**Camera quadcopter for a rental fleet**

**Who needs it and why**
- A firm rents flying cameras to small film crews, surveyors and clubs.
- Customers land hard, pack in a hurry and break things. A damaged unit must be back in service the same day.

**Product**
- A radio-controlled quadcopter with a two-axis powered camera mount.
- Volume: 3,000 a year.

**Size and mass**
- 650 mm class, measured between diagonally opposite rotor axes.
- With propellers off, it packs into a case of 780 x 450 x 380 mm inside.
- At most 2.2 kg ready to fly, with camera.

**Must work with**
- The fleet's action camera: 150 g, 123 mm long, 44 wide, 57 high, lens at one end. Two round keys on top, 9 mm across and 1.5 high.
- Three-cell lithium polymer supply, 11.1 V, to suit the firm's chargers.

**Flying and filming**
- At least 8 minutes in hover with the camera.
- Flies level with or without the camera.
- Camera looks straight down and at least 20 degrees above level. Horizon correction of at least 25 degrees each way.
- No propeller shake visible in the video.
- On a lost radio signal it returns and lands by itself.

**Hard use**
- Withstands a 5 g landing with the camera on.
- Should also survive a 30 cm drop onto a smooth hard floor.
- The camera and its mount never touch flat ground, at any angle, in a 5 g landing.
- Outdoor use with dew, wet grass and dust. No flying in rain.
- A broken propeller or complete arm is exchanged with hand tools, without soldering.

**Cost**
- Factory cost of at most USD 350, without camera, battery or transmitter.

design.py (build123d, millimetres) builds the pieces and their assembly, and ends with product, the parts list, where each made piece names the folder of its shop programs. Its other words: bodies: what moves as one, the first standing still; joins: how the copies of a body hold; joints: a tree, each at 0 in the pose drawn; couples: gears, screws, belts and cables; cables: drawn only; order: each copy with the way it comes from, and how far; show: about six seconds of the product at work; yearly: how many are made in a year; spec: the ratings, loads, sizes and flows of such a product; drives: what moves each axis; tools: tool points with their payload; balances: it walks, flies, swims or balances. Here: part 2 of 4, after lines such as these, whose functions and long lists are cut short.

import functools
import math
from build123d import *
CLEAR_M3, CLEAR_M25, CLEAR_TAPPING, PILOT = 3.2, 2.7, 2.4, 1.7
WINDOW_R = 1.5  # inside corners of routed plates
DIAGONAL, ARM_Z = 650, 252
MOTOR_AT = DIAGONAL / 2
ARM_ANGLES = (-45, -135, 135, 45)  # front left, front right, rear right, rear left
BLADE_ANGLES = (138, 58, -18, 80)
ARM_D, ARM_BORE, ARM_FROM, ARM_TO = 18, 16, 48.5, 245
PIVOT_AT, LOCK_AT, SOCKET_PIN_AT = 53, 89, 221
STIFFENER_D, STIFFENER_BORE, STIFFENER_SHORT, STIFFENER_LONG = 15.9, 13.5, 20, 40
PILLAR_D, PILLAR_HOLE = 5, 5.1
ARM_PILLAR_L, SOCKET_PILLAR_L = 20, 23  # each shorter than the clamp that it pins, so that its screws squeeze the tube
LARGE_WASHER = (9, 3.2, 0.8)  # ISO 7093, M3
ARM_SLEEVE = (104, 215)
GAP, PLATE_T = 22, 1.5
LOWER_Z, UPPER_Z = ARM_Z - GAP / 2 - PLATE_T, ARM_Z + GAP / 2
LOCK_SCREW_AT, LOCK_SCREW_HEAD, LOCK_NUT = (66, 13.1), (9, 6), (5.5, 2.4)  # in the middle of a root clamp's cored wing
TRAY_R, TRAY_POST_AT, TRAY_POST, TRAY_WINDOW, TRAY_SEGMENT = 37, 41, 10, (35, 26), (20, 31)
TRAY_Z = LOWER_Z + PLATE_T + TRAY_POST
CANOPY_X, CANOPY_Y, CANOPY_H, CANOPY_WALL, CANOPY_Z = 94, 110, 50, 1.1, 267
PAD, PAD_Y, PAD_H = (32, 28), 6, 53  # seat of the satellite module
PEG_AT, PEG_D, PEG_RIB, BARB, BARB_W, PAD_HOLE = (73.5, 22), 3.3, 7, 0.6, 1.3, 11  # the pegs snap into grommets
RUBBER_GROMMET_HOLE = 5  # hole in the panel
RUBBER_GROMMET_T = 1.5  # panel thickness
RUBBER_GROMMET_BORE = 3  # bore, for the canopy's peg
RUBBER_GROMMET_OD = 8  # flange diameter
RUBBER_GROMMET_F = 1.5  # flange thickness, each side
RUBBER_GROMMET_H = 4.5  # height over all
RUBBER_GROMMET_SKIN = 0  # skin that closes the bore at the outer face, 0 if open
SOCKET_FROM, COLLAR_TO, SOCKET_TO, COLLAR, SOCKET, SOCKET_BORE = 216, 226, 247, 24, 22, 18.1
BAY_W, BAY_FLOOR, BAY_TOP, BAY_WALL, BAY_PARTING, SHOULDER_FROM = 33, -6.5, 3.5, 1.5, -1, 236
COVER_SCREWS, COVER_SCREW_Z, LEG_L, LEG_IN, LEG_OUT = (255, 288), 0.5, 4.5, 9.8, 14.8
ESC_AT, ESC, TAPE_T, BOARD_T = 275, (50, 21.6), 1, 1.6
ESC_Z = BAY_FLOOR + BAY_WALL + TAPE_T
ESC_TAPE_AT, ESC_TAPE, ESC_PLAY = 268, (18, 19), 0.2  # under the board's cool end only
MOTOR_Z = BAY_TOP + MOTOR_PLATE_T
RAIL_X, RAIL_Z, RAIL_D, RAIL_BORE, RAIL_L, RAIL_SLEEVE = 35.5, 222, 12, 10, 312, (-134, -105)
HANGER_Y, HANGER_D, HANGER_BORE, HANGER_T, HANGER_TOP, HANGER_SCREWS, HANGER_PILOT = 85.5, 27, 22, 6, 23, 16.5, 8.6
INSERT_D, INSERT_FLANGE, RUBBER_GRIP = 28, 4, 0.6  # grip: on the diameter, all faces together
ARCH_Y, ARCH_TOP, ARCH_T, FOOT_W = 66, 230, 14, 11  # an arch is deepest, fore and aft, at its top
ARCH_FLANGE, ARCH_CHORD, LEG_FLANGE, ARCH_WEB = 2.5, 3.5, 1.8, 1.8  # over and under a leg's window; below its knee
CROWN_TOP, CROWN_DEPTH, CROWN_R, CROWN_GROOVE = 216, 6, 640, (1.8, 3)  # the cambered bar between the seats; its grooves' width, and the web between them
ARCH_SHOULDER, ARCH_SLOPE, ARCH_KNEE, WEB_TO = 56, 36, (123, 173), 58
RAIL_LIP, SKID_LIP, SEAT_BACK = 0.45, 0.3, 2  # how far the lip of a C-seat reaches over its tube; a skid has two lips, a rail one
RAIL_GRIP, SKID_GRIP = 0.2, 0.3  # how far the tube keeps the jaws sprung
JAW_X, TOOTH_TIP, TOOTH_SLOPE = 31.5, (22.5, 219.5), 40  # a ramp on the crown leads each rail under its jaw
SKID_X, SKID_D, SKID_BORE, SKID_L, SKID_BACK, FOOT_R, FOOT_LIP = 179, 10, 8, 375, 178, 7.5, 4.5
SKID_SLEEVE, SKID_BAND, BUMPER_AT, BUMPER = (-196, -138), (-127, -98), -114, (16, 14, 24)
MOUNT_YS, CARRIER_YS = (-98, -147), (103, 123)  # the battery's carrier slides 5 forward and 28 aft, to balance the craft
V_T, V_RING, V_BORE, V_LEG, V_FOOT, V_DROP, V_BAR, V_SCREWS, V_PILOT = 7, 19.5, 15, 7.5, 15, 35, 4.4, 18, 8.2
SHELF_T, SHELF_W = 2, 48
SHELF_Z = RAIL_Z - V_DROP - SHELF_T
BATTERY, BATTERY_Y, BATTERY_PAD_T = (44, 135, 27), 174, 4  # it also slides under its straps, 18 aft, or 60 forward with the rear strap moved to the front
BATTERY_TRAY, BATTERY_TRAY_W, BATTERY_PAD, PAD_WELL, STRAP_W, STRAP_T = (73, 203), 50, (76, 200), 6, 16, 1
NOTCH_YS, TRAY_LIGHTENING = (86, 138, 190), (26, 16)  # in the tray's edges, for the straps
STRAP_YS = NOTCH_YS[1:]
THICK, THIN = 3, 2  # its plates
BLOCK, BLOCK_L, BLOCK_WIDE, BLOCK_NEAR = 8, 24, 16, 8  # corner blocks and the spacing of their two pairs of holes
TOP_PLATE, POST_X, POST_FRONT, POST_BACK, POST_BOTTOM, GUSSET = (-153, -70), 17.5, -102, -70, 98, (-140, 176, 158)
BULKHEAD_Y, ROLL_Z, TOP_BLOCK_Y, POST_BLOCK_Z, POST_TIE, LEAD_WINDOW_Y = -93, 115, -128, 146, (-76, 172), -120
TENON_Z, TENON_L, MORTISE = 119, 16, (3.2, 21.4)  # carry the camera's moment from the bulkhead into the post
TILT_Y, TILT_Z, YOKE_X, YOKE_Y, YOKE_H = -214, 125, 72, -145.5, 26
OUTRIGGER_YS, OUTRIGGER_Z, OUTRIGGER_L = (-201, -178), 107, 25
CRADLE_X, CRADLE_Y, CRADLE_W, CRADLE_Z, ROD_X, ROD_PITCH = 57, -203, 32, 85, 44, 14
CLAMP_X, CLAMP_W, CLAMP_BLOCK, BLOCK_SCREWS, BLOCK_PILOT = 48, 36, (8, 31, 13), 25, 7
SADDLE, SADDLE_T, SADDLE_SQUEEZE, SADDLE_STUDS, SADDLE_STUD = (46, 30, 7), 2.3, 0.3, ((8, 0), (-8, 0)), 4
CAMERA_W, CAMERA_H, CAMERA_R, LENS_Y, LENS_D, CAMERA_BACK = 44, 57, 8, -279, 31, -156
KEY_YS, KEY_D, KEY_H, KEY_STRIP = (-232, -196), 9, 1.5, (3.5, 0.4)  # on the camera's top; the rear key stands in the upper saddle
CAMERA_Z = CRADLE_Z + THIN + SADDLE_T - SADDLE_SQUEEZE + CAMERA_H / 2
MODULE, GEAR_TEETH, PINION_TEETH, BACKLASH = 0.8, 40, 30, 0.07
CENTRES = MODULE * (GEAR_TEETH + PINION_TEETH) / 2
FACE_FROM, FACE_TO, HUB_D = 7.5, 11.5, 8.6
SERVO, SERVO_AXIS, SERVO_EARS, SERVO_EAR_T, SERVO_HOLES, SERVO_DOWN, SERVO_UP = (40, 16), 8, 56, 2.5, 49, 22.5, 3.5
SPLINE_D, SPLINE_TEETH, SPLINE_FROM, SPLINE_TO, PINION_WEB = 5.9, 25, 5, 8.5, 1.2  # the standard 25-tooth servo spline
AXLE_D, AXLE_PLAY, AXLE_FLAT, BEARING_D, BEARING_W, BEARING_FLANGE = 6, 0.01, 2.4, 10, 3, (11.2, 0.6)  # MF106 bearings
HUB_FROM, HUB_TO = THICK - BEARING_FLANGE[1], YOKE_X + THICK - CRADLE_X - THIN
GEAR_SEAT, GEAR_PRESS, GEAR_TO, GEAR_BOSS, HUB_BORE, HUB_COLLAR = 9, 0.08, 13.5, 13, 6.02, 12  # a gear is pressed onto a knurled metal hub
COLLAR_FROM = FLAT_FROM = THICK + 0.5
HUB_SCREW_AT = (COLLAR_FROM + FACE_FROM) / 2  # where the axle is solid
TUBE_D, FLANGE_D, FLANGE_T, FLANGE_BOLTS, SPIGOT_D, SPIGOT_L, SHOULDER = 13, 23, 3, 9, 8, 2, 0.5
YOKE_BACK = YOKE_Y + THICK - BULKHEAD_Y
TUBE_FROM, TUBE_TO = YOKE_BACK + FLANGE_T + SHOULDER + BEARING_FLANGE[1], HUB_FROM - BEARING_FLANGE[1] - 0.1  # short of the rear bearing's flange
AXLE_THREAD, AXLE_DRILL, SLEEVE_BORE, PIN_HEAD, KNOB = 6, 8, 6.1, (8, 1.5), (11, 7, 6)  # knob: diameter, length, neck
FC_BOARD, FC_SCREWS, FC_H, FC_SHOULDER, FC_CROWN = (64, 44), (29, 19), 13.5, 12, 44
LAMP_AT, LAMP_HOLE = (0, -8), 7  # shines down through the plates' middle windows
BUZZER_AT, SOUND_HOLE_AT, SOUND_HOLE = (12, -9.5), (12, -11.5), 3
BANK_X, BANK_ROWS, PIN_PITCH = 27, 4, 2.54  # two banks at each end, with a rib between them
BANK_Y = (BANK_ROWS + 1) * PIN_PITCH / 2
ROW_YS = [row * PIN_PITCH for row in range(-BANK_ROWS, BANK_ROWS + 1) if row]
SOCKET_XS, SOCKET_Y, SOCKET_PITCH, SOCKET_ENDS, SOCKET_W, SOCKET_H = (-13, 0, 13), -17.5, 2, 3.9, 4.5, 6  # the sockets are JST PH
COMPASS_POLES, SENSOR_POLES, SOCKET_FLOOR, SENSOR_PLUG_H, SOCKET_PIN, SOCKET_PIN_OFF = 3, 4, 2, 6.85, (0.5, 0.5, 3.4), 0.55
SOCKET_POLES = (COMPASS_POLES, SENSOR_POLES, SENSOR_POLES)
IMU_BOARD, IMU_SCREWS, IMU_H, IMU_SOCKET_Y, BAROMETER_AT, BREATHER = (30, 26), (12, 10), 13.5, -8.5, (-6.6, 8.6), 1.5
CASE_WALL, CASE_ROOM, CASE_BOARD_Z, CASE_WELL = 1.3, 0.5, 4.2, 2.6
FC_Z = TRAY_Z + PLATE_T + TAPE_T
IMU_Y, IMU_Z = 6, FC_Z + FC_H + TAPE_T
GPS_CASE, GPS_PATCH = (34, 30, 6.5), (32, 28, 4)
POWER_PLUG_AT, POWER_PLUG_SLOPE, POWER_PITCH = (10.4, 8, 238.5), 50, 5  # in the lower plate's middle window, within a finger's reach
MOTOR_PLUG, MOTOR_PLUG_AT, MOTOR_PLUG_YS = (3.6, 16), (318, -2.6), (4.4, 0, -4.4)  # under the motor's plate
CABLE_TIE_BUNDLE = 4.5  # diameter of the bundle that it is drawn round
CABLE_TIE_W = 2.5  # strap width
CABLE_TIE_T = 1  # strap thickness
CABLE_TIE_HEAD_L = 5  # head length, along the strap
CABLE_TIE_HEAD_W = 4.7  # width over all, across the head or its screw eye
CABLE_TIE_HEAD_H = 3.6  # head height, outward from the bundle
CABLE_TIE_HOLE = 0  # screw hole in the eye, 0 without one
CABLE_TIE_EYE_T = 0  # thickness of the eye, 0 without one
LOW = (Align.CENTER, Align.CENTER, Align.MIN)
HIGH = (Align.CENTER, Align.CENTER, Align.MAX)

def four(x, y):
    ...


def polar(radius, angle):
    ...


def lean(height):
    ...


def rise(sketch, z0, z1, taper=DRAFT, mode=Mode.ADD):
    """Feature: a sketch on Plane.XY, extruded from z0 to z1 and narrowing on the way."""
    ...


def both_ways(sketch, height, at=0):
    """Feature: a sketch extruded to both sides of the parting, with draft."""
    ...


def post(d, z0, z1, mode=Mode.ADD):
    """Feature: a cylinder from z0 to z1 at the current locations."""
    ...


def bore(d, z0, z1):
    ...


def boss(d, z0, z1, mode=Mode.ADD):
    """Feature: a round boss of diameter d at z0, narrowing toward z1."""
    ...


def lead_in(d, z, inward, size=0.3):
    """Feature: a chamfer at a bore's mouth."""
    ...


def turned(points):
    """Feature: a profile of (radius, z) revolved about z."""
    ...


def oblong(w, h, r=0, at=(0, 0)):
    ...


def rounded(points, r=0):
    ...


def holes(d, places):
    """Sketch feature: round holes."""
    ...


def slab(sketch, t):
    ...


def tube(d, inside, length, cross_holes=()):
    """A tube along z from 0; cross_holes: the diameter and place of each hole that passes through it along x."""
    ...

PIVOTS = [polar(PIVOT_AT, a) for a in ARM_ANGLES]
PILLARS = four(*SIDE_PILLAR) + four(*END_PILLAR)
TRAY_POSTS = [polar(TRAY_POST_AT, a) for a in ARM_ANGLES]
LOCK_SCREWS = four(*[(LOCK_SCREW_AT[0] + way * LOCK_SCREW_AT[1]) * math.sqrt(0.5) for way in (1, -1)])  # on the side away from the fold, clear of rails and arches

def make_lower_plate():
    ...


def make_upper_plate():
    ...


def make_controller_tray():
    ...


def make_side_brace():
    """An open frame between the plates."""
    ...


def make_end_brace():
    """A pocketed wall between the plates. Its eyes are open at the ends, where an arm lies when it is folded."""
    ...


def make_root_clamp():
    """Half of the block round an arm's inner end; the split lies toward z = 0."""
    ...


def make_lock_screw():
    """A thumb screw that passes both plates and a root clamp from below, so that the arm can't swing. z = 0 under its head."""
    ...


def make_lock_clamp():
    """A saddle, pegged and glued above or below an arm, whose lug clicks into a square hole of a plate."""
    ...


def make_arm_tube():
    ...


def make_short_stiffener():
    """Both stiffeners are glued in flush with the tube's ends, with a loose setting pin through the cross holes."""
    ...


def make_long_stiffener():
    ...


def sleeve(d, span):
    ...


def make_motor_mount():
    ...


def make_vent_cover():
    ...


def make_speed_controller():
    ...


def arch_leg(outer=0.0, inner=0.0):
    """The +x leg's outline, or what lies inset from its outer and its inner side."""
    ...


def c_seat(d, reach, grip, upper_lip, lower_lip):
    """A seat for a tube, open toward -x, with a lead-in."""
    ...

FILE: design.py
def make_arch():
    knee, back, root = Location(ARCH_KNEE, 45), (RAIL_D - RAIL_GRIP) / 2 + SEAT_BACK, CROWN_TOP - 2
    with BuildSketch() as bay:  # between the flanges, from the rail's seat to the knee
        add(arch_leg(ARCH_FLANGE, ARCH_CHORD))
        with Locations((RAIL_X, RAIL_Z)):
            Circle(back, mode=Mode.SUBTRACT)
        add(oblong(2 * RAIL_X + 5, 4 * ARCH_TOP), mode=Mode.SUBTRACT)
        add(knee * oblong(400, 400, at=(0, ARCH_FLANGE / 2 - 200)), mode=Mode.SUBTRACT)
        fillet([v for v in bay.vertices() if math.dist((v.X, v.Y), ARCH_KNEE) < 7], 2.6)
        fillet([v for v in bay.vertices() if v.X < RAIL_X + 9 and abs(v.Y - RAIL_Z) > 5], 0.8)
    with BuildSketch() as window:  # a web closes the bay behind the seat
        add(bay.sketch)
        add(oblong(2 * WEB_TO, 4 * ARCH_TOP), mode=Mode.SUBTRACT)
        fillet(window.vertices().group_by(Axis.X)[0], 4)
    with BuildSketch() as groove:  # runs on down to the foot
        add(arch_leg(LEG_FLANGE, LEG_FLANGE))
        add(knee * oblong(400, 400, at=(0, -ARCH_FLANGE / 2 - 200)), mode=Mode.INTERSECT)
        fillet([v for v in groove.vertices() if math.dist((v.X, v.Y), ARCH_KNEE) < 7], 3.2)
        fillet([v for v in groove.vertices() if v.Y < 30], 1.2)
    with BuildSketch() as crown_groove:  # cores the crown along its neutral line
        middle = CROWN_R - CROWN_DEPTH / 2
        half_angle = math.degrees((RAIL_X - 0.5) / middle)
        with BuildLine(mode=Mode.PRIVATE) as neutral:
            CenterArc((0, CROWN_TOP - CROWN_R), middle, 90 - half_angle, 2 * half_angle)
        SlotArc(neutral.edge(), CROWN_GROOVE[0])
    with BuildSketch() as outline:
        with Locations((0, CROWN_TOP - CROWN_R)):
            Circle(CROWN_R)
            Circle(CROWN_R - CROWN_DEPTH, mode=Mode.SUBTRACT)
        add(oblong(RAIL_X + 5, 20, at=((RAIL_X + 5) / 2, CROWN_TOP)), mode=Mode.INTERSECT)
        Polygon(TOOTH_TIP, (TOOTH_TIP[0], root), (TOOTH_TIP[0] + (TOOTH_TIP[1] - root) / math.tan(math.radians(TOOTH_SLOPE)), root), align=None)
        fillet([v for v in outline.vertices() if TOOTH_TIP[0] - 1 < v.X < JAW_X and root < v.Y < CROWN_TOP], 2)
        fillet(outline.vertices().sort_by(Axis.Y)[-1], 0.4)
        Polygon((JAW_X - 4, root), (RAIL_X, root), (RAIL_X, CROWN_TOP + 4), align=None)  # the seat's floor
        add(arch_leg())
        with Locations((SKID_X, FOOT_R)):
            Circle(FOOT_R)
        add(oblong(4, FOOT_R, at=(SKID_X - FOOT_LIP - 2, FOOT_R / 2)), mode=Mode.SUBTRACT)  # a blunt end to the foot's jaw
        mirror(about=Plane.YZ)
    with BuildPart() as cuts:
        for way in (1, -1):
            rise(window.sketch, way * ARCH_T / 2, 0)
            for pocket in (bay, groove):
                rise(pocket.sketch, way * ARCH_T / 2, way * ARCH_WEB / 2)
        extrude(Pos(SKID_X, FOOT_R) * c_seat(SKID_D, 8, SKID_GRIP, SKID_LIP, SKID_LIP), ARCH_T, both=True)
        extrude(Pos(RAIL_X, RAIL_Z) * c_seat(RAIL_D, 6, RAIL_GRIP, RAIL_LIP, RAIL_GRIP / 2), ARCH_T, both=True)
        mirror(about=Plane.YZ)
    with BuildPart() as arch:
        both_ways(outline.sketch, ARCH_T)
        add(cuts.part, mode=Mode.SUBTRACT)
        for way in (1, -1):
            rise(crown_groove.sketch, way * ARCH_T / 2, way * CROWN_GROOVE[1] / 2, mode=Mode.SUBTRACT)
        with BuildSketch(Plane.YZ):
            Polygon((-1, FOOT_W / 2), (CROWN_TOP - 10, ARCH_T / 2), (CROWN_TOP - 10, ARCH_T), (-1, ARCH_T), align=None)
            mirror(about=Plane.XZ)
        extrude(amount=SKID_X + 2 * FOOT_R, both=True, mode=Mode.SUBTRACT)
    return arch.part


def make_skid_bumper():
    with BuildPart() as bumper:
        extrude(oblong(*BUMPER[:2], 2.5), BUMPER[2])
        bore(SKID_D - RUBBER_GRIP, 0, BUMPER[2])
    return bumper.part


def make_v_hanger():
    foot = (V_FOOT + 1, V_LEG / 2 - V_DROP - 0.5)
    middle = ((RAIL_X + foot[0]) / 2, foot[1] / 2)
    length, angle = math.dist((RAIL_X, 0), foot), math.degrees(math.atan2(-foot[1], RAIL_X - foot[0]))
    with BuildSketch() as legs:
        with Locations(middle):
            SlotCenterToCenter(length, V_LEG, rotation=angle)
        mirror(about=Plane.YZ)
    with BuildSketch() as pockets:
        with Locations(Location(middle, angle)), Locations((-4.2, 0)):
            SlotCenterToCenter(length - 12.4, V_LEG - 3.6)
        mirror(about=Plane.YZ)
    with BuildPart() as hanger:
        both_ways(legs.sketch, V_T)
        both_ways(oblong(2 * V_FOOT + 5, V_BAR + 0.4, at=(0, V_BAR / 2 - V_DROP - 0.2)), V_T)
        for side in (1, -1):
            both_ways(oblong(4.8, 9.6, 1.5, (side * V_SCREWS / 2, 5 - V_DROP)), V_T)
            with Locations((side * RAIL_X, 0)):
                for way in (1, -1):
                    boss(V_RING, 0, way * V_T / 2)
        split(bisect_by=Plane.XZ.offset(V_DROP), keep=Keep.BOTTOM)
        for way in (1, -1):
            rise(pockets.sketch, way * V_T / 2, way, 2, Mode.SUBTRACT)
        with Locations((RAIL_X, 0), (-RAIL_X, 0)):
            bore(V_BORE, -V_T, V_T)
        with Locations(*[Location((x, -V_DROP, 0), (-90, 0, 0)) for x in (-V_SCREWS / 2, V_SCREWS / 2)]):
            bore(PILOT, 0, V_PILOT)
    return hanger.part


MOUNT_HOLES, CARRIER_HOLES = ([(x, y) for y in ys for x in (-V_SCREWS / 2, V_SCREWS / 2)] for ys in (MOUNT_YS, CARRIER_YS))


def shelf(span, width):
    return oblong(width, span[1] - span[0], 4, (0, sum(span) / 2))


def make_battery_tray():
    with BuildSketch() as tray:
        add(shelf(BATTERY_TRAY, BATTERY_TRAY_W))
        with Locations(*[(side * (BATTERY[0] + 10) / 2, y) for side in (1, -1) for y in NOTCH_YS]):
            RectangleRounded(10, STRAP_W + 3, WINDOW_R, mode=Mode.SUBTRACT)
        for y in (NOTCH_YS[0], sum(STRAP_YS) / 2, NOTCH_YS[2]):
            add(oblong(*TRAY_LIGHTENING, 4, (0, y)), mode=Mode.SUBTRACT)
        holes(CLEAR_TAPPING, CARRIER_HOLES)
    return slab(tray.sketch, SHELF_T)


def make_battery_pad():
    """Keeps the cells off the screws' heads, which stay within a driver's reach."""
    with BuildSketch() as pad:
        add(shelf(BATTERY_PAD, BATTERY[0] - 4))
        holes(PAD_WELL, CARRIER_HOLES)
    return slab(pad.sketch, BATTERY_PAD_T)


BATTERY_Z = SHELF_Z - BATTERY_PAD_T - BATTERY[2]


def make_battery():
    with BuildPart() as pack:
        Box(*BATTERY, align=LOW)
        fillet(pack.edges(), 2)
    return pack.part


def make_battery_strap():
    height = SHELF_Z + SHELF_T - BATTERY_Z
    with BuildPart() as strap:
        extrude(oblong(BATTERY[0] + 2 * STRAP_T, height + 2 * STRAP_T, STRAP_T, (0, height / 2)), STRAP_W / 2, both=True)
        extrude(oblong(BATTERY[0], height, at=(0, height / 2)), STRAP_W, both=True, mode=Mode.SUBTRACT)
    return strap.part


# ---------------------------------------------------------------- camera mount
# Upright plates along y are drawn in (y, z).

def pair(at, spacing, axis):
    """Two places that lie about a point, along its first (0) or second (1) coordinate."""
    return [(at[0] + d * (axis == 0), at[1] + d * (axis == 1)) for d in (-spacing / 2, spacing / 2)]


def flange_holes(at=(0, 0)):
    return [(at[0] + x, at[1] + y) for x, y in (polar(FLANGE_BOLTS, a) for a in (45, 135, 225, 315))]


SERVO_MIDDLE = SERVO[0] / 2 - SERVO_AXIS  # from its output
EAR_HOLES = [(SERVO_MIDDLE + x, y) for x in (-SERVO_HOLES / 2, SERVO_HOLES / 2) for y in (-BLOCK_NEAR / 2, BLOCK_NEAR / 2)]
POST_BLOCK = (POST_X - BLOCK / 2, BULKHEAD_Y - BLOCK / 2)
YOKE_BLOCK = (YOKE_X - BLOCK / 2, YOKE_Y - BLOCK / 2)
CRADLE_BLOCK = (CRADLE_X - BLOCK / 2, CRADLE_Z + THIN + BLOCK / 2)
RODS, BLOCK_HOLES = ([(x, CRADLE_Y + y) for x, y in four(ROD_X, pitch / 2)] for pitch in (ROD_PITCH, BLOCK_SCREWS))
TOP_HOLES = [p for x in (1, -1) for p in pair((x * POST_BLOCK[0], TOP_BLOCK_Y), BLOCK_NEAR, 1)]
POST_HOLES = pair((TOP_BLOCK_Y, SHELF_Z - BLOCK / 2), BLOCK_WIDE, 0) + pair((POST_BLOCK[1], POST_BLOCK_Z), BLOCK_WIDE, 1)
BULKHEAD_HOLES = [p for x in (1, -1) for p in pair((x * POST_BLOCK[0], POST_BLOCK_Z), BLOCK_NEAR, 1)]
YOKE_HOLES = [p for x in (1, -1) for p in pair((x * YOKE_BLOCK[0], TILT_Z), BLOCK_WIDE, 1)]
ARM_HOLES = pair((YOKE_BLOCK[1], TILT_Z), BLOCK_NEAR, 1)
CHEEK_HOLES = pair((CRADLE_Y, CRADLE_BLOCK[1]), BLOCK_WIDE, 0)
FLOOR_HOLES = [p for x in (1, -1) for p in pair((x * CRADLE_BLOCK[0], CRADLE_Y), BLOCK_NEAR, 1)]


def make_corner_block():
    with BuildPart() as block:
        Box(BLOCK, BLOCK, BLOCK_L)
        for spacing, turn in ((BLOCK_WIDE, (0, 90, 0)), (BLOCK_NEAR, (90, 0, 0))):
            with Locations(*[Location((0, 0, z), turn) for z in (-spacing / 2, spacing / 2)]):
                bore(2.5, -BLOCK, BLOCK)
    return block.part


def make_top_plate():
    with BuildSketch() as plate:
        add(shelf(TOP_PLATE, SHELF_W))
        add(oblong(14, 24, 4, (0, LEAD_WINDOW_Y)), mode=Mode.SUBTRACT)
        add(oblong(26, 12, 4, (0, TOP_PLATE[1] - 12)), mode=Mode.SUBTRACT)
        holes(CLEAR_TAPPING, MOUNT_HOLES)
        holes(CLEAR_M25, TOP_HOLES)
    return slab(plate.sketch, SHELF_T)


def make_post_side():
    nose, brow, knee = GUSSET
    with BuildSketch() as plate:
        add(rounded([(nose, SHELF_Z), (nose, brow), (POST_FRONT, knee), (POST_FRONT, POST_BOTTOM), (POST_BACK, POST_BOTTOM + 12), (POST_BACK, SHELF_Z)], 2))
        add(oblong(10, 30, 4.5, (POST_TIE[0] - 5, POST_BLOCK_Z)), mode=Mode.SUBTRACT)
        with Locations((BULKHEAD_Y + THICK / 2, TENON_Z)):
            SlotOverall(*MORTISE[::-1], rotation=90, mode=Mode.SUBTRACT)
        holes(CLEAR_M25, POST_HOLES)
        holes(CLEAR_M3, [POST_TIE])
    return slab(plate.sketch, THIN)


def make_bulkhead():
    """Drawn in (x, z)."""
    with BuildSketch() as plate:
        add(oblong(2 * POST_X, SHELF_Z - POST_BOTTOM - 2, 1.5, (0, (SHELF_Z + POST_BOTTOM + 2) / 2)))
        add(oblong(2 * (POST_X + THIN), TENON_L, at=(0, TENON_Z)))
        add(oblong(SERVO[1] + 0.5, SERVO[0] + 0.5, 1.2, (0, ROLL_Z + CENTRES + SERVO_MIDDLE)), mode=Mode.SUBTRACT)
        holes(TUBE_D + 0.1, [(0, ROLL_Z)])
        holes(CLEAR_M25, BULKHEAD_HOLES + flange_holes((0, ROLL_Z)) + [(y, ROLL_Z + CENTRES + x) for x, y in EAR_HOLES])
    return slab(plate.sketch, THICK)


def make_yoke_back():
    """Drawn in (x, z)."""
    top, low = TILT_Z + YOKE_H / 2, TILT_Z - YOKE_H / 2
    with BuildSketch() as plate:
        add(rounded([(YOKE_X, low), (YOKE_X, top), (-YOKE_X, top), (-YOKE_X, low), (-30, low), (-12, ROLL_Z - 13), (12, ROLL_Z - 13), (30, low)], 2))
        holes(SPIGOT_D + 0.1, [(0, ROLL_Z)])
        holes(CLEAR_M25, YOKE_HOLES + flange_holes((0, ROLL_Z)))
        holes(CLEAR_M3, [(x, TILT_Z + 7) for x in (-36, 36)])
    return slab(plate.sketch, THICK)


def yoke_arm():
    back = YOKE_Y + THICK
    with BuildSketch() as arm:
        add(oblong(back - TILT_Y, YOKE_H, at=((back + TILT_Y) / 2, TILT_Z)))
        fillet(arm.vertices().group_by(Axis.X)[-1], 2)
        with Locations((TILT_Y, TILT_Z)):
            Circle(YOKE_H / 2)
            Circle((BEARING_D + 0.02) / 2, mode=Mode.SUBTRACT)
        holes(CLEAR_M25, ARM_HOLES)
    return arm.sketch


def make_servo_arm():
    first, last = OUTRIGGER_YS
    with BuildSketch() as arm:
        add(yoke_arm())
        add(rounded([(first - 9, TILT_Z - 8), (first - 6, OUTRIGGER_Z - 5), (last + 5, OUTRIGGER_Z - 5), (last + 17, TILT_Z - 8)], 1.5))
        add(oblong(SERVO[0] + 0.5, SERVO[1] + 0.5, 1.2, (TILT_Y + CENTRES + SERVO_MIDDLE, TILT_Z)), mode=Mode.SUBTRACT)
        holes(CLEAR_M25, [(TILT_Y + CENTRES + x, TILT_Z + y) for x, y in EAR_HOLES[:2]])
        holes(CLEAR_M3, [(y, OUTRIGGER_Z) for y in OUTRIGGER_YS])
    return slab(arm.sketch, THICK)


def make_idler_arm():
    with BuildSketch() as arm:
        add(yoke_arm())
        add(oblong(SERVO[0], 9, 4, (TILT_Y + 36, TILT_Z)), mode=Mode.SUBTRACT)
    return slab(arm.sketch, THICK)


def make_outrigger_plate():
    with BuildSketch() as plate:
        with Locations((sum(OUTRIGGER_YS) / 2, OUTRIGGER_Z)):
            SlotCenterToCenter(OUTRIGGER_YS[1] - OUTRIGGER_YS[0], 13)
        holes(CLEAR_M3, [(y, OUTRIGGER_Z) for y in OUTRIGGER_YS])
    return slab(plate.sketch, THIN)


def flatted(d, flat):
    """An axle's section; the flat faces -x."""
    with BuildSketch() as section:
        Circle(d / 2)
        add(oblong(2, d, at=(-flat - 1, 0)), mode=Mode.SUBTRACT)
    return section.sketch


def make_cradle_cheek():
    front, back = CRADLE_Y - CRADLE_W / 2, CRADLE_Y + CRADLE_W / 2
    with BuildSketch() as cheek:
        add(rounded([(front, CRADLE_Z - 2), (back, CRADLE_Z - 2), (back, CRADLE_Z + 12), (TILT_Y + 9, TILT_Z + 3), (TILT_Y - 9, TILT_Z), (front, CRADLE_Z + 12)], 2))
        with Locations((TILT_Y, TILT_Z)):
            Circle(10)
            add(flatted(AXLE_D + 0.06, AXLE_FLAT + 0.05), mode=Mode.SUBTRACT)
        add(rounded([(front + 6, CRADLE_Z + 13), (back - 8, CRADLE_Z + 13), (TILT_Y + 5, TILT_Z - 10), (TILT_Y - 2, TILT_Z - 10)], 2), mode=Mode.SUBTRACT)
        holes(CLEAR_M25, CHEEK_HOLES)
    return slab(cheek.sketch, THIN)


def cradle_plate(half, width, slot_w, slot_ys):
    with BuildSketch() as plate:
        add(oblong(2 * half, width, 2, (0, CRADLE_Y)))
        with Locations(*[(x, CRADLE_Y + y) for x in (-26, 26) for y in slot_ys]):
            SlotOverall(24, slot_w, mode=Mode.SUBTRACT)
        holes(CLEAR_M3, RODS)
        holes(CLEAR_TAPPING, BLOCK_HOLES)
        holes(SADDLE_STUD + 0.1, [(x, CRADLE_Y + y) for x, y in SADDLE_STUDS])
    return plate.sketch


def make_cradle_floor():
    with BuildSketch() as plate:
        add(cradle_plate(CRADLE_X, CRADLE_W, 5, (-7, 7)))
        holes(CLEAR_M25, FLOOR_HOLES)
    return slab(plate.sketch, THIN)


def make_clamp_plate():
    """It bows like a leaf spring, so that the saddles stay pressed on with about 55 N once its screws are tight."""
    with BuildSketch() as plate:
        add(cradle_plate(CLAMP_X, CLAMP_W, 7, (0,)))
        holes(KEY_D + 1, [(0, KEY_YS[1])])
    return slab(plate.sketch, THIN)


def make_clamp_block():
    """Stands on the cradle's floor or hangs under the clamp plate, at z = 0; two rods slide in it."""
    width, length, high = CLAMP_BLOCK
    with BuildPart() as block:
        rise(oblong(width, length, 2), 0, high)
        with GridLocations(1, ROD_PITCH, 1, 2):
            for end in (0, high):
                boss(PILLAR_HOLE + 2 * lean(high / 2), end, high / 2, Mode.SUBTRACT)
            lead_in(PILLAR_HOLE + 2 * lean(high / 2), high, -1)
        with GridLocations(1, BLOCK_SCREWS, 1, 2):
            bore(PILOT, 0, BLOCK_PILOT)
        rise(oblong(width - 3, ROD_PITCH - 8, 0.6), 0, high - 1.5, mode=Mode.SUBTRACT)  # cored
    return block.part


def make_camera_saddle():
    """Wraps the camera's corners, so that it can neither slew nor slip sideways; the rear key, in the hole, stops it lengthways. z = 0 on the plate."""
    width, length, high = SADDLE
    with BuildPart() as saddle:
        rise(oblong(width, length, 2), 0, high, 1)
        extrude(camera_section(0, CAMERA_W - 2 * SADDLE_SQUEEZE, SADDLE_T, CAMERA_H, CAMERA_R), length, both=True, mode=Mode.SUBTRACT)
        extrude(camera_section(0, KEY_STRIP[0] + 1, SADDLE_T - SADDLE_SQUEEZE - KEY_STRIP[1], high, 0.3), length, both=True, mode=Mode.SUBTRACT)
        with Locations((0, KEY_YS[1] - CRADLE_Y)):
            bore(KEY_D + 0.4, 0, high)
        with Locations(*SADDLE_STUDS):
            boss(SADDLE_STUD, 0, 0.2 - THIN)
    return saddle.part


def gear_outline(teeth, first):
    """Involute teeth at 20 degrees; first: where the first tooth stands, in pitches from +x."""
    pitch_r = MODULE * teeth / 2
    base, root, tip = pitch_r * math.cos(math.radians(20)), pitch_r - 1.25 * MODULE, pitch_r + MODULE
    involute = lambda r: math.degrees(math.tan(a := math.acos(min(base / r, 1))) - a)
    half = lambda r: 90 / teeth - math.degrees(BACKLASH / 2 / pitch_r) + involute(pitch_r) - involute(r)
    radii, edges = (root, pitch_r - 0.1, tip), []
    for k in range(teeth):
        at, step = (k + first) * 360 / teeth, 360 / teeth
        up, down = [polar(r, at - half(r)) for r in radii], [polar(r, at + half(r)) for r in radii[::-1]]
        edges += [Edge.make_three_point_arc(*up), Edge.make_line(up[-1], down[0]), Edge.make_three_point_arc(*down), Edge.make_line(down[-1], polar(root, at + step - half(root)))]
    return Face(Wire(edges))


def toothed_rim(teeth, first):
    """Feature: teeth, rim and web, open toward +z."""
    extrude(Pos(0, 0, FACE_FROM) * gear_outline(teeth, first), FACE_TO - FACE_FROM, dir=(0, 0, 1))
    room = MODULE * (teeth - 2.5) - 3.4
    bore(room, SPLINE_TO + PINION_WEB, FACE_TO)


def make_gear():
    with BuildPart() as gear:
        toothed_rim(GEAR_TEETH, 0.5)
        boss(GEAR_BOSS, FACE_FROM, GEAR_TO)
        bore(GEAR_SEAT - GEAR_PRESS, FACE_FROM, GEAR_TO)
        lead_in(GEAR_SEAT - GEAR_PRESS, FACE_FROM, 1, 0.4)
    return gear.part


HUB_NOSE = [(PIN_HEAD[0] / 2 - 0.2, HUB_FROM), (PIN_HEAD[0] / 2, HUB_FROM + 0.2), (PIN_HEAD[0] / 2, COLLAR_FROM), (HUB_COLLAR / 2, COLLAR_FROM)]
HUB_SEAT = [(GEAR_SEAT / 2 - 0.2, HUB_TO), (GEAR_SEAT / 2, HUB_TO - 1), (GEAR_SEAT / 2, FACE_FROM), (HUB_COLLAR / 2, FACE_FROM)]


def make_gear_hub():
    """Carries an axle's clamping force to the bearing's inner ring, past the gear; its set screw bears on the axle's flat."""
    with BuildPart() as hub:
        turned([(HUB_BORE / 2, HUB_FROM), *HUB_NOSE, *HUB_SEAT[::-1], (HUB_BORE / 2, HUB_TO)])
        lead_in(HUB_BORE, HUB_FROM, 1, 0.2)
        lead_in(HUB_BORE, HUB_TO, -1, 0.2)
        with Locations(Location((0, 0, HUB_SCREW_AT), (0, -90, 0))):
            bore(2.5, 0, HUB_COLLAR)
    return hub.part


def spline(d):
    return rounded([polar(d / 2 - 0.3 * (k % 2), 180 * k / SPLINE_TEETH) for k in range(2 * SPLINE_TEETH)])


def make_pinion():
    with BuildPart() as pinion:
        toothed_rim(PINION_TEETH, 0)
        boss(HUB_D + 0.6, FACE_FROM, SPLINE_FROM + 0.5)
        extrude(spline(SPLINE_D + 0.02), SPLINE_TO, dir=(0, 0, 1), mode=Mode.SUBTRACT)
        bore(CLEAR_M25, 0, FACE_TO)
    return pinion.part


def make_servo_case():
    with BuildPart() as case:
        extrude(Pos(0, 0, -SERVO_DOWN) * oblong(*SERVO, 1.5, (SERVO_MIDDLE, 0)), SERVO_DOWN + SERVO_UP)
        chamfer(case.edges().group_by(Axis.Z)[0], 0.8)
        with BuildSketch():
            add(oblong(SERVO_EARS, SERVO[1] - 1, 2, (SERVO_MIDDLE, 0)))
            holes(CLEAR_M25, EAR_HOLES)
        extrude(amount=-SERVO_EAR_T)
        with BuildSketch(Plane.XY.offset(5 - SERVO_DOWN)):  # seam of the bottom lid
            add(oblong(SERVO[0] + 1, SERVO[1] + 1, at=(SERVO_MIDDLE, 0)))
            add(oblong(SERVO[0] - 0.6, SERVO[1] - 0.6, 1.2, (SERVO_MIDDLE, 0)), mode=Mode.SUBTRACT)
        extrude(amount=0.4, mode=Mode.SUBTRACT)
        post(12, SERVO_UP, SPLINE_FROM)
        bore(SPLINE_D + 0.1, -2, SPLINE_FROM)
    return case.part


def make_servo_output():
    with BuildPart() as output:
        post(SPLINE_D, -1.9, SPLINE_FROM + 0.2)
        extrude(Pos(0, 0, SPLINE_FROM) * spline(SPLINE_D), SPLINE_TO - SPLINE_FROM, dir=(0, 0, 1))
        bore(2.5, SPLINE_TO - 6, SPLINE_TO)
    return output.part


def make_bearing_outer():
    """MF106: the flange lies at z = 0."""
    flange, lip = BEARING_FLANGE
    with BuildPart() as ring:
        turned([(4.5, 0), (flange / 2, 0), (flange / 2, lip), (BEARING_D / 2, lip), (BEARING_D / 2, BEARING_W), (4.5, BEARING_W), (4.5, BEARING_W - 0.3), (3.7, BEARING_W - 0.3), (3.7, 0.3), (4.5, 0.3)])
    return ring.part


def make_bearing_inner():
    return tube(7.3, AXLE_D, BEARING_W)


def tapped_flange(z0):
    """Feature: four M2.5 holes through a flange."""
    with Locations(*flange_holes()):
        bore(2.5, z0, z0 + FLANGE_T)


def make_roll_tube():
    r, seat, flange = TUBE_D / 2, BEARING_D / 2 + 0.01, FLANGE_D / 2
    with BuildPart() as part:
        turned([(seat, TUBE_FROM), (r - 0.3, TUBE_FROM), (r, TUBE_FROM + 0.3), (r, -FLANGE_T), (flange, -FLANGE_T), (flange, 0), (r, 0), (r, TUBE_TO - 0.3), (r - 0.3, TUBE_TO), (seat, TUBE_TO)])
        tapped_flange(-FLANGE_T)
        lead_in(2 * seat, TUBE_FROM, 1)
        lead_in(2 * seat, TUBE_TO, -1)
    return part.part


def axle_end(end):
    """Feature: the flat that keys a gear or a cheek, and the M3 hole for the screw that holds it."""
    with Locations((-AXLE_FLAT - 1, 0, FLAT_FROM)):
        Box(2, AXLE_D, end, align=LOW, mode=Mode.SUBTRACT)
    bore(3, end - AXLE_THREAD, end)
    bore(2.5, end - AXLE_DRILL, end)


AXLE_R, SHAFT_END, PIN_END = (AXLE_D - AXLE_PLAY) / 2, HUB_TO - 0.3, HUB_TO + THIN - 0.3
BEARING_OUT = -BEARING_FLANGE[1]


def make_roll_shaft():
    foot, back, seat, spigot = YOKE_BACK - SPIGOT_L, YOKE_BACK + FLANGE_T, YOKE_BACK + FLANGE_T + SHOULDER, SPIGOT_D / 2
    with BuildPart() as shaft:
        turned([(0, foot), (spigot - 0.3, foot), (spigot, foot + 0.3), (spigot, YOKE_BACK), (FLANGE_D / 2, YOKE_BACK), (FLANGE_D / 2, back), (spigot, back), (spigot, seat),
                (AXLE_R, seat), (AXLE_R, SHAFT_END - 0.3), (AXLE_R - 0.3, SHAFT_END), (0, SHAFT_END)])
        tapped_flange(YOKE_BACK)
        axle_end(SHAFT_END)
    return shaft.part


PIN_TOP = [(PIN_HEAD[0] / 2, BEARING_OUT), (PIN_HEAD[0] / 2, BEARING_OUT - PIN_HEAD[1] + 0.4), (PIN_HEAD[0] / 2 - 0.4, BEARING_OUT - PIN_HEAD[1])]
KNOB_TOP = [(PIN_HEAD[0] / 2, BEARING_OUT), (PIN_HEAD[0] / 2, BEARING_OUT - KNOB[2]), (KNOB[0] / 2, BEARING_OUT - KNOB[2]),
            (KNOB[0] / 2, BEARING_OUT - KNOB[2] - KNOB[1] + 0.8), (KNOB[0] / 2 - 0.8, BEARING_OUT - KNOB[2] - KNOB[1])]


def tilt_axle(head):
    with BuildPart() as pin:
        turned([(0, PIN_END), (AXLE_R - 0.3, PIN_END), (AXLE_R, PIN_END - 0.3), (AXLE_R, BEARING_OUT), *head, (0, head[-1][1])])
        axle_end(PIN_END)
    return pin.part


def make_tilt_pin():
    return tilt_axle(PIN_TOP)


def make_tilt_knob():
    return tilt_axle(KNOB_TOP)


ROLL_SLEEVE_FROM = TUBE_FROM + BEARING_OUT + BEARING_W
TILT_SLEEVE_L, ROLL_SLEEVE_L = HUB_TO - HUB_FROM, HUB_FROM - BEARING_W - ROLL_SLEEVE_FROM


def axle_sleeve(length):
    """Passes the clamping force of an axle's screw to a bearing's inner ring."""
    with BuildPart() as part:
        add(tube(PIN_HEAD[0], SLEEVE_BORE, length))
        lead_in(SLEEVE_BORE, 0, 1)
        lead_in(SLEEVE_BORE, length, -1)
    return part.part


def make_tilt_sleeve():
    return axle_sleeve(TILT_SLEEVE_L)


def make_roll_sleeve():
    return axle_sleeve(ROLL_SLEEVE_L)


def camera_section(y, width, low, high, r):
    with BuildSketch(Plane.XZ.offset(-y)) as section:
        with Locations((0, (low + high) / 2)):
            RectangleRounded(width, high - low, r)
    return section.sketch


CAMERA_NOSE = ((LENS_Y + 7, 32, -19, 15, 15), (LENS_Y + 12, 38, -26, 20, 15), (LENS_Y + 23, 42.4, -29, 25.5, 12), (LENS_Y + 45, CAMERA_W, -CAMERA_H / 2, CAMERA_H / 2, CAMERA_R))
CAMERA_TAIL = ((CAMERA_BACK - 16, CAMERA_W, -CAMERA_H / 2, CAMERA_H / 2, CAMERA_R), (CAMERA_BACK - 5, 42, -25, 27, 9), (CAMERA_BACK, 34, -17, 21, 9))
TRIPOD = Location((CAMERA_W / 2, TILT_Y - 2, -2), (0, 90, 0))
LENS = Location((0, LENS_Y, -1), (-90, 0, 0))


def make_camera():
    """The bought action camera; z = 0 at half its height."""
    seam, width, low, high, r = CAMERA_NOSE[1]
    with BuildPart() as camera:
        loft([camera_section(*row) for row in CAMERA_NOSE])
        extrude(camera_section(*CAMERA_TAIL[0]), CAMERA_TAIL[0][0] - CAMERA_NOSE[-1][0])
        loft([camera_section(*row) for row in CAMERA_TAIL])
        with Locations(LENS):
            Cone(LENS_D / 2, LENS_D / 2 + 4.5, 15, align=LOW)
            bore(LENS_D - 5, 0, 3)
            bore(LENS_D - 3, 2, 3)
        with Locations(TRIPOD):
            post(24, -2, 1.2)
            bore(9, -3, 2)
            bore(11, -3, -2)
        with BuildPart(mode=Mode.PRIVATE) as strip:  # joins the keys, from the bezel to the tail
            for rows in (CAMERA_NOSE, (CAMERA_NOSE[-1], CAMERA_TAIL[0]), CAMERA_TAIL):
                loft([camera_section(y, KEY_STRIP[0], 0, high + KEY_STRIP[1], 0.3) for y, _, _, high, _ in rows])
            with Locations((0, (seam + CAMERA_TAIL[1][0]) / 2, 0)):
                Box(CAMERA_W, CAMERA_TAIL[1][0] - seam, 2 * CAMERA_H, mode=Mode.INTERSECT)
        add(strip.part)
        with Locations(*[(0, y, CAMERA_H / 2) for y in KEY_YS]):
            post(KEY_D, -3, KEY_H)
        with BuildPart(mode=Mode.PRIVATE) as groove:  # seam of the lens's bezel
            for grow, mode in ((3, Mode.ADD), (-0.7, Mode.SUBTRACT)):
                extrude(camera_section(seam, width + 2 * grow, low - grow, high + grow, r + grow), 0.25, both=True, mode=mode)
        add(groove.part, mode=Mode.SUBTRACT)
        with Locations(Location((10, LENS_Y + 21, 18), (35, 30, 0))):  # microphone
            bore(4, 0, 8)
    return camera.part


def make_camera_lens():
    with BuildPart() as glass:
        turned([(0, 0.3), (4, 0.7), (6.5, 1.8), (8, 1.2), (9, 2), (LENS_D / 2 - 1.5, 2), (LENS_D / 2 - 1.5, 3), (0, 3)])
    return glass.part


def make_tripod_socket():
    with BuildPart() as socket:  # 1/4-20
        post(9, -3, 2)
        post(11, -3, -2)
        bore(6.35, -2, 2)
    return socket.part


# ---------------------------------------------------------------- electronics

def board(size, screws):
    with BuildSketch() as outline:
        RectangleRounded(*size, 2)
        holes(CLEAR_TAPPING, four(*screws))
    return slab(outline.sketch, BOARD_T)


def make_controller_board():
    return board(FC_BOARD, FC_SCREWS)


def make_attitude_board():
    return board(IMU_BOARD, IMU_SCREWS)


CASE_SPLIT = CASE_BOARD_Z + BOARD_T


def case_plan(size, inset=0.0):
    grow = CASE_ROOM + CASE_WALL - inset
    return oblong(size[0] + 2 * grow, size[1] + 2 * grow, 2 + grow)


def case_base(size, screws):
    with BuildPart() as base:
        rise(case_plan(size), CASE_SPLIT, 0)
        rise(case_plan(size, CASE_WALL), CASE_SPLIT, CASE_WALL, mode=Mode.SUBTRACT)
        for x, y in four(*screws):
            rise(oblong(7.6, 7.6, 2.6, (x + math.copysign(0.4, x), y + math.copysign(0.4, y))), CASE_WALL / 2, CASE_BOARD_Z)
        with Locations(*four(*screws)):
            bore(CLEAR_TAPPING, 0, CASE_BOARD_Z)
            bore(4.7, 0, CASE_WELL)
    return base.part


def lid_posts(screws, roof):
    """Feature: posts that bear on the board and take the case's screws."""
    with Locations(*four(*screws)):
        boss(4.4, roof, CASE_SPLIT)
        boss(PILOT + 0.06, CASE_SPLIT, CASE_SPLIT + 5.3, Mode.SUBTRACT)


def make_controller_base():
    with BuildPart() as base:
        add(case_base(FC_BOARD, FC_SCREWS))
        with Locations(LAMP_AT):
            bore(LAMP_HOLE, 0, CASE_WALL)
    return base.part


def make_attitude_base():
    return case_base(IMU_BOARD, IMU_SCREWS)


def controller_lid_body(inset=0.0):
    with BuildPart() as body:
        rise(case_plan(FC_BOARD, inset), CASE_SPLIT, FC_SHOULDER - inset)
        rise(oblong(FC_CROWN - 2 * inset, FC_BOARD[1] + 2 * (CASE_ROOM + CASE_WALL - inset) - 0.6, 2.5 - inset), FC_SHOULDER - 2, FC_H - inset, 2)
    return body.part


def socket_length(poles):
    return (poles - 1) * SOCKET_PITCH + SOCKET_ENDS


def socket_window(poles, at, top):
    rise(oblong(socket_length(poles) + 0.6, SOCKET_W + 0.6, 0.3, at), top, top - CASE_WALL, 0, Mode.SUBTRACT)


def make_controller_lid():
    with BuildPart() as lid:
        add(controller_lid_body())
        add(controller_lid_body(CASE_WALL), mode=Mode.SUBTRACT)
        lid_posts(FC_SCREWS, FC_SHOULDER - CASE_WALL / 2)
        for at in four(BANK_X, BANK_Y):
            rise(oblong(3 * PIN_PITCH + 0.8, BANK_ROWS * PIN_PITCH + 0.8, 0.3, at), FC_SHOULDER, FC_SHOULDER - CASE_WALL, 0, Mode.SUBTRACT)
        for x, poles in zip(SOCKET_XS, SOCKET_POLES):
            socket_window(poles, (x, SOCKET_Y), FC_H)
        with Locations(SOUND_HOLE_AT):
            bore(SOUND_HOLE, FC_H - CASE_WALL, FC_H)
    return lid.part


def attitude_lid_body(inset=0.0):
    with BuildPart() as body:
        rise(case_plan(IMU_BOARD, inset), CASE_SPLIT, IMU_H - inset)
    return body.part

def make_attitude_lid():
    with BuildPart() as lid:
        add(attitude_lid_body())
        add(attitude_lid_body(CASE_WALL), mode=Mode.SUBTRACT)
        lid_posts(IMU_SCREWS, IMU_H - CASE_WALL / 2)
        socket_window(SENSOR_POLES, (0, IMU_SOCKET_Y), IMU_H)
        with Locations(BAROMETER_AT):
            bore(BREATHER, IMU_H - CASE_WALL, IMU_H)
    return lid.part


def make_pin_bank():
    """Four rows of three pins at the standard 2.54 pitch; z = 0 on the board."""
    with BuildPart() as bank:
        Box(3 * PIN_PITCH, BANK_ROWS * PIN_PITCH, 2.5, align=LOW)
        with GridLocations(PIN_PITCH, PIN_PITCH, 3, BANK_ROWS):
            Box(0.64, 0.64, 8.5, align=LOW)
    return bank.part


def make_signal_plug():
    with BuildPart() as plug:
        Box(3 * PIN_PITCH, PIN_PITCH - 0.1, 14, align=LOW)
        with GridLocations(PIN_PITCH, 1, 3, 1):
            Box(0.6, 0.6, 6.5, align=LOW, mode=Mode.SUBTRACT)
        chamfer(plug.edges().filter_by(Axis.Z).group_by(Axis.X)[-1], 0.4)  # its key
    return plug.part


def sensor_socket(poles):
    with BuildPart() as socket:
        Box(socket_length(poles), SOCKET_W, SOCKET_H, align=LOW)
        with Locations((0, 0, SOCKET_FLOOR)):
            Box(socket_length(poles) - 1.4, SOCKET_W - 1.4, SOCKET_H, align=LOW, mode=Mode.SUBTRACT)
        with Locations((0, SOCKET_PIN_OFF, SOCKET_FLOOR)), GridLocations(SOCKET_PITCH, 1, poles, 1):
            Box(*SOCKET_PIN, align=LOW)
    return socket.part


def sensor_plug(poles):
    with BuildPart() as plug:
        Box(socket_length(poles) - 1.36, SOCKET_W - 1.36, SENSOR_PLUG_H, align=LOW)
        with Locations((0, SOCKET_PIN_OFF)), GridLocations(SOCKET_PITCH, 1, poles, 1):
            Box(*SOCKET_PIN[:2], SOCKET_PIN[2] + 0.6, align=LOW, mode=Mode.SUBTRACT)
    return plug.part


def module(size, r=1.5):
    """The outside of a bought box, pad or plug."""
    with BuildPart() as box:
        extrude(oblong(size[0], size[1], r), size[2])
        if r and size[2] > 3:
            chamfer(box.edges().group_by(Axis.Z)[-1], 0.4 * r)
    return box.part


def shrunk(d, length):
    """A bought joint or fuse in heat-shrink, along z from 0."""
    with BuildPart() as part:
        post(d, 0, length)
        chamfer(part.edges().filter_by(GeomType.CIRCLE), d / 6)
    return part.part


def make_satellite_case():
    with BuildPart() as case:
        add(module(GPS_CASE, 2))
        with Locations((0, 0, 2.5)):
            Box(GPS_CASE[0] + 8, 9, 3, align=LOW)
    return case.part


def make_satellite_tape():
    with BuildSketch() as tape:
        RectangleRounded(PAD[0] - 2, PAD[1] - 2, 3)
        Circle(PAD_HOLE / 2, mode=Mode.SUBTRACT)
    return slab(tape.sketch, TAPE_T)


def make_rubber_grommet_grommet():
    with BuildPart() as grommet:
        with Locations((0, 0, RUBBER_GROMMET_F / 2), (0, 0, -RUBBER_GROMMET_T - RUBBER_GROMMET_F / 2)):
            Cylinder(RUBBER_GROMMET_OD / 2, RUBBER_GROMMET_F)
        fillet(grommet.edges(), 0.4 * RUBBER_GROMMET_F)
        with Locations((0, 0, -RUBBER_GROMMET_T / 2)):
            Cylinder(RUBBER_GROMMET_HOLE / 2, RUBBER_GROMMET_T)  # the groove that the panel sits in
        with Locations((0, 0, RUBBER_GROMMET_F - RUBBER_GROMMET_SKIN)):
            Cylinder(RUBBER_GROMMET_BORE / 2, RUBBER_GROMMET_H - RUBBER_GROMMET_SKIN, align=(Align.CENTER, Align.CENTER, Align.MAX), mode=Mode.SUBTRACT)
        rims = grommet.edges().filter_by(GeomType.CIRCLE).filter_by(lambda e: abs(e.radius - RUBBER_GROMMET_BORE / 2) < 0.01).sort_by(Axis.Z)
        fillet(rims[:1] if RUBBER_GROMMET_SKIN else rims, 0.2 * RUBBER_GROMMET_F)
    return grommet.part


# ---------------------------------------------------------------- standard parts

def make_cable_tie_tie():
    r = CABLE_TIE_BUNDLE / 2
    with BuildPart() as tie:
        with Locations((-r - CABLE_TIE_T / 2, 0, -r - CABLE_TIE_HEAD_H / 2)):
            Box(CABLE_TIE_HEAD_L, CABLE_TIE_HEAD_W, CABLE_TIE_HEAD_H)
            fillet(tie.edges().filter_by(Axis.Z), CABLE_TIE_HEAD_L / 5)
            fillet(tie.faces().sort_by(Axis.Z)[0].edges(), CABLE_TIE_T / 3)
            Box(CABLE_TIE_T * 2, CABLE_TIE_W + 0.6, CABLE_TIE_HEAD_H, mode=Mode.SUBTRACT)  # the slot for the tail
            Box(CABLE_TIE_T, CABLE_TIE_W, CABLE_TIE_HEAD_H)  # the tail, cut flush
        with BuildSketch(Plane.XZ):  # the strap leaves the head sideways and comes back down into it
            Circle(r + CABLE_TIE_T)
            with Locations((-(r + CABLE_TIE_T) / 2, -(r + CABLE_TIE_T) / 2)):
                Rectangle(r + CABLE_TIE_T, r + CABLE_TIE_T)
            Circle(r, mode=Mode.SUBTRACT)
            with Locations((-r / 2, -r / 2)):
                Rectangle(r, r, mode=Mode.SUBTRACT)
        extrude(amount=CABLE_TIE_W / 2, both=True)
        if CABLE_TIE_HOLE:  # the screw eye below the head, its back flush with the head's side, so that the tail runs along the wall
            with BuildSketch(Plane((-r - CABLE_TIE_T / 2 - CABLE_TIE_HEAD_L / 2, 0, -r - CABLE_TIE_HEAD_H - CABLE_TIE_HOLE), (0, 1, 0), (1, 0, 0))):
                Circle(CABLE_TIE_HOLE)
                with Locations((0, CABLE_TIE_HOLE / 2 + 0.5)):
                    Rectangle(1.4 * CABLE_TIE_HOLE, CABLE_TIE_HOLE + 1)
                Circle(CABLE_TIE_HOLE / 2, mode=Mode.SUBTRACT)
            extrude(amount=CABLE_TIE_EYE_T)
    return tie.part


def button_screw(d, length):
    """ISO 7380."""
    head, high, key = {2.5: (4.7, 1.4, 1.5), 3: (5.7, 1.65, 2)}[d]
    with BuildPart() as screw:
        with BuildSketch(Plane.XZ):
            with BuildLine():
                Polyline((0.4 * d, high), (0, high), (0, -length), (0.38 * d, -length), (d / 2, 0.12 * d - length), (d / 2, 0), (head / 2, 0), (head / 2, 0.25))
                RadiusArc((head / 2, 0.25), (0.4 * d, high), -d)
            make_face()
        revolve(axis=Axis.Z)
        with BuildSketch(Plane.XY.offset(high)):
            RegularPolygon(key / 2, 6, major_radius=False)
        extrude(amount=-0.6 * high, mode=Mode.SUBTRACT)
    return screw.part


def tapping_screw(length):
    with BuildPart() as screw:
        turned([(0, -length), (0.2, -length), (1.1, 1.76 - length), (1.1, 0), (2.1, 0), (2.1, 1.06), (1.4, 1.83), (0, 1.83)])
        with Locations((0, 0, 1.83)):
            Box(2.2, 0.5, 1, align=HIGH, mode=Mode.SUBTRACT)
            Box(0.5, 2.2, 1, align=HIGH, mode=Mode.SUBTRACT)
    return screw.part


def set_screw(d, length):
    """ISO 4026."""
    with BuildPart() as screw:
        turned([(0, -length), (0.38 * d, -length), (d / 2, 0.12 * d - length), (d / 2, 0), (0, 0)])
        with BuildSketch():
            RegularPolygon(d / 4, 6, major_radius=False)
        extrude(amount=-0.4 * length, mode=Mode.SUBTRACT)
    return screw.part


def make_small_nut():
    with BuildPart() as nut:
        with BuildSketch():
            RegularPolygon(2.5, 6, major_radius=False)
            Circle(1.25, mode=Mode.SUBTRACT)
        extrude(amount=2)
    return nut.part


def make_lock_nut():
    with BuildPart() as nut:
        with BuildSketch():
            RegularPolygon(LOCK_NUT[0] / 2, 6, major_radius=False)
            Circle(1.5, mode=Mode.SUBTRACT)
        extrude(amount=LOCK_NUT[1])
    return nut.part


def spacer(d, length):
    """A round aluminium spacer for M3 screws."""
    with BuildPart() as part:
        turned([(1.5, 0), (d / 2 - 0.2, 0), (d / 2, 0.2), (d / 2, length - 0.2), (d / 2 - 0.2, length), (1.5, length)])
    return part.part


# ---------------------------------------------------------------- where everything stands

FLIP = Rot(180, 0, 0)
ALONG_X, UPRIGHT = Rot(0, 90, 0), Rot(90, 0, 0)  # a piece's z along +x; along -y, with its y up
ARMS = [Pos(0, 0, ARM_Z) * Rot(0, 0, a) for a in ARM_ANGLES]
MOTORS = [arm * Pos(MOTOR_AT, 0, MOTOR_Z) for arm in ARMS]
ROTORS = [Pos(motor.position) * Rot(0, 0, a) for motor, a in zip(MOTORS, BLADE_ANGLES)]
ROLL_DRIVE = Location(Plane((0, BULKHEAD_Y, ROLL_Z), x_dir=(0, 0, 1), z_dir=(0, 1, 0)))
TILT_DRIVE = Location(Plane((YOKE_X + THICK, TILT_Y, TILT_Z), x_dir=(0, 1, 0), z_dir=(-1, 0, 0)))
TILT_IDLER = Location(Plane((-YOKE_X - THICK, TILT_Y, TILT_Z), x_dir=(0, 1, 0), z_dir=(1, 0, 0)))
DRIVES = [ROLL_DRIVE, TILT_DRIVE]
SERVOS = [drive * Pos(CENTRES, 0, 0) for drive in DRIVES]
EARS = [servo * Pos(x, y, 0) for servo in SERVOS for x, y in EAR_HOLES]
BEARINGS = [ROLL_DRIVE * Pos(0, 0, TUBE_FROM - BEARING_FLANGE[1]), ROLL_DRIVE * Pos(0, 0, HUB_FROM) * FLIP, TILT_DRIVE * Pos(0, 0, BEARING_OUT), TILT_IDLER * Pos(0, 0, BEARING_OUT)]
CAMERA = Pos(0, 0, CAMERA_Z)
RAIL_EYES = [(x, y, RAIL_Z) for x, y in four(RAIL_X, HANGER_Y)]
V_PLACES = [*MOUNT_YS, *CARRIER_YS]
TOP_Z = UPPER_Z + PLATE_T
GPS_Z = CANOPY_Z + PAD_H + TAPE_T
BANK_Z = FC_Z + CASE_SPLIT
PLUGS = [(BANK_X, row) for row in (1, 0, 7, 6, 2, 3)] + [(-BANK_X, row) for row in (0, 7)]  # motors 1 to 4, roll, tilt; regulator, receiver
PLUGS = [(x, ROW_YS[row], BANK_Z + 2.5) for x, row in PLUGS]
BANKS = four(BANK_X, BANK_Y)
SOCKETS = [(x, SOCKET_Y, BANK_Z) for x in SOCKET_XS] + [(0, IMU_Y + IMU_SOCKET_Y, IMU_Z + CASE_SPLIT)]
POWER_PLUGS = [Pos(math.copysign(POWER_PLUG_AT[0], x), math.copysign(POWER_PLUG_AT[1], y), POWER_PLUG_AT[2]) * Rot(0, 0, 180 * (x < 0)) * Rot(0, -POWER_PLUG_SLOPE, 0) for x, y in PIVOTS]


def upright_x(x):
    """A plate drawn in (y, z), whose thickness runs from x toward +x."""
    return Location(Plane.YZ.offset(x))


def facing(at, way):
    """A screw whose head bears at a point and looks that way."""
    return Location(Plane(at, z_dir=way))


def thread(d, pitch, z0, z1, male=False, at=(0, 0)):
    return {"male": male, "d": d, "pitch": pitch, "from": [*at, z0], "to": [*at, z1]}


if __name__ == "__main__":
    pillar, hub_screw, tapper, cover_screw, case_screw = spacer(PILLAR_D, GAP), button_screw(3, 6), tapping_screw(9.5), tapping_screw(6.5), tapping_screw(8)
    short_screw, long_screw, arm_pillar, pivot_screw = button_screw(2.5, 6), button_screw(2.5, 8), spacer(PILLAR_D, ARM_PILLAR_L), button_screw(3, 8)
    assembly = Compound(children=[
        Pos(0, 0, LOWER_Z) * make_lower_plate(),  # Lower plate-1
        Pos(0, 0, UPPER_Z) * make_upper_plate(),  # Upper plate-1
        Pos(0, 0, TRAY_Z) * make_controller_tray(),  # Controller tray-1
        *[Pos(x, y, LOWER_Z + PLATE_T) for x, y in PILLARS] * pillar,  # Pillar
        *[arm * Pos(PIVOT_AT, 0, -ARM_PILLAR_L / 2) for arm in ARMS] * arm_pillar,  # Arm pillar
        *[arm * turn * Pos(PIVOT_AT, 0, GAP / 2 + PLATE_T) for turn in (FLIP, Rot(0, 0, 0)) for arm in ARMS] * pivot_screw,  # Pivot screw
        *[Pos(x, y, LOWER_Z + PLATE_T) for x, y in TRAY_POSTS] * spacer(6, TRAY_POST),  # Tray post
        *[Pos(x, y, LOWER_Z) * FLIP for x, y in PILLARS + TRAY_POSTS] * hub_screw,  # Lower screw
        *[Pos(x, y, TOP_Z) for x, y in PILLARS] * hub_screw,  # Upper screw
        *[Pos(x, y, LOWER_Z) for x, y in LOCK_SCREWS] * make_lock_screw(),  # Lock screw
        *[Pos(x, y, TOP_Z) for x, y in LOCK_SCREWS] * make_lock_nut(),  # Lock nut
        *[Pos(x, y, TRAY_Z + PLATE_T) for x, y in TRAY_POSTS] * hub_screw,  # Tray screw
        *[Pos(0, 0, ARM_Z) * Rot(0, 0, a) for a in (0, 180)] * make_side_brace(),  # Side brace
        *[Pos(0, 0, ARM_Z) * Rot(0, 0, a) for a in (90, 270)] * make_end_brace(),  # End brace
        *[arm * turn for turn in (FLIP, Rot(0, 0, 0)) for arm in ARMS] * make_root_clamp(),  # Root clamp
        *[arm * turn for turn in (FLIP, Rot(0, 0, 0)) for arm in ARMS] * make_lock_clamp(),  # Lock clamp
        *[arm * Pos(ARM_FROM, 0, 0) * ALONG_X for arm in ARMS] * make_arm_tube(),  # Arm tube
        *[arm * Pos(ARM_FROM, 0, 0) * ALONG_X for arm in ARMS] * make_short_stiffener(),  # Short stiffener
        *[arm * Pos(ARM_TO - STIFFENER_LONG, 0, 0) * ALONG_X for arm in ARMS] * make_long_stiffener(),  # Long stiffener
        *[arm * Pos(ARM_SLEEVE[0], 0, 0) * ALONG_X for arm in ARMS[:2]] * sleeve(ARM_D, ARM_SLEEVE),  # Arm sleeve
        *ARMS * make_motor_mount(),  # Motor mount
        *[arm * Pos(SOCKET_PIN_AT, 0, -SOCKET_PILLAR_L / 2) for arm in ARMS] * spacer(PILLAR_D, SOCKET_PILLAR_L),  # Socket pillar
        *(jaws := [arm * turn * Pos(SOCKET_PIN_AT, 0, COLLAR / 2) for turn in (FLIP, Rot(0, 0, 0)) for arm in ARMS]) * tube(*LARGE_WASHER),  # Socket washer
        *[jaw * Pos(0, 0, LARGE_WASHER[2]) for jaw in jaws] * pivot_screw,  # Socket screw
        *[arm * Pos(ESC_TAPE_AT, 0, ESC_Z - TAPE_T) for arm in ARMS] * module((*ESC_TAPE, TAPE_T)),  # Speed controller tape
        *[arm * Pos(ESC_AT, 0, ESC_Z) for arm in ARMS] * make_speed_controller(),  # Speed controller
        *[arm * Pos(MOTOR_PLUG_AT[0], y, MOTOR_PLUG_AT[1]) * ALONG_X for arm in ARMS for y in MOTOR_PLUG_YS] * shrunk(*MOTOR_PLUG),  # Motor plug
        *ARMS * make_vent_cover(),  # Vent cover
        *[arm * facing((x, s * BAY_W / 2, COVER_SCREW_Z), (0, s, 0)) for arm in ARMS for s in (1, -1) for x in COVER_SCREWS] * cover_screw,  # Cover screw
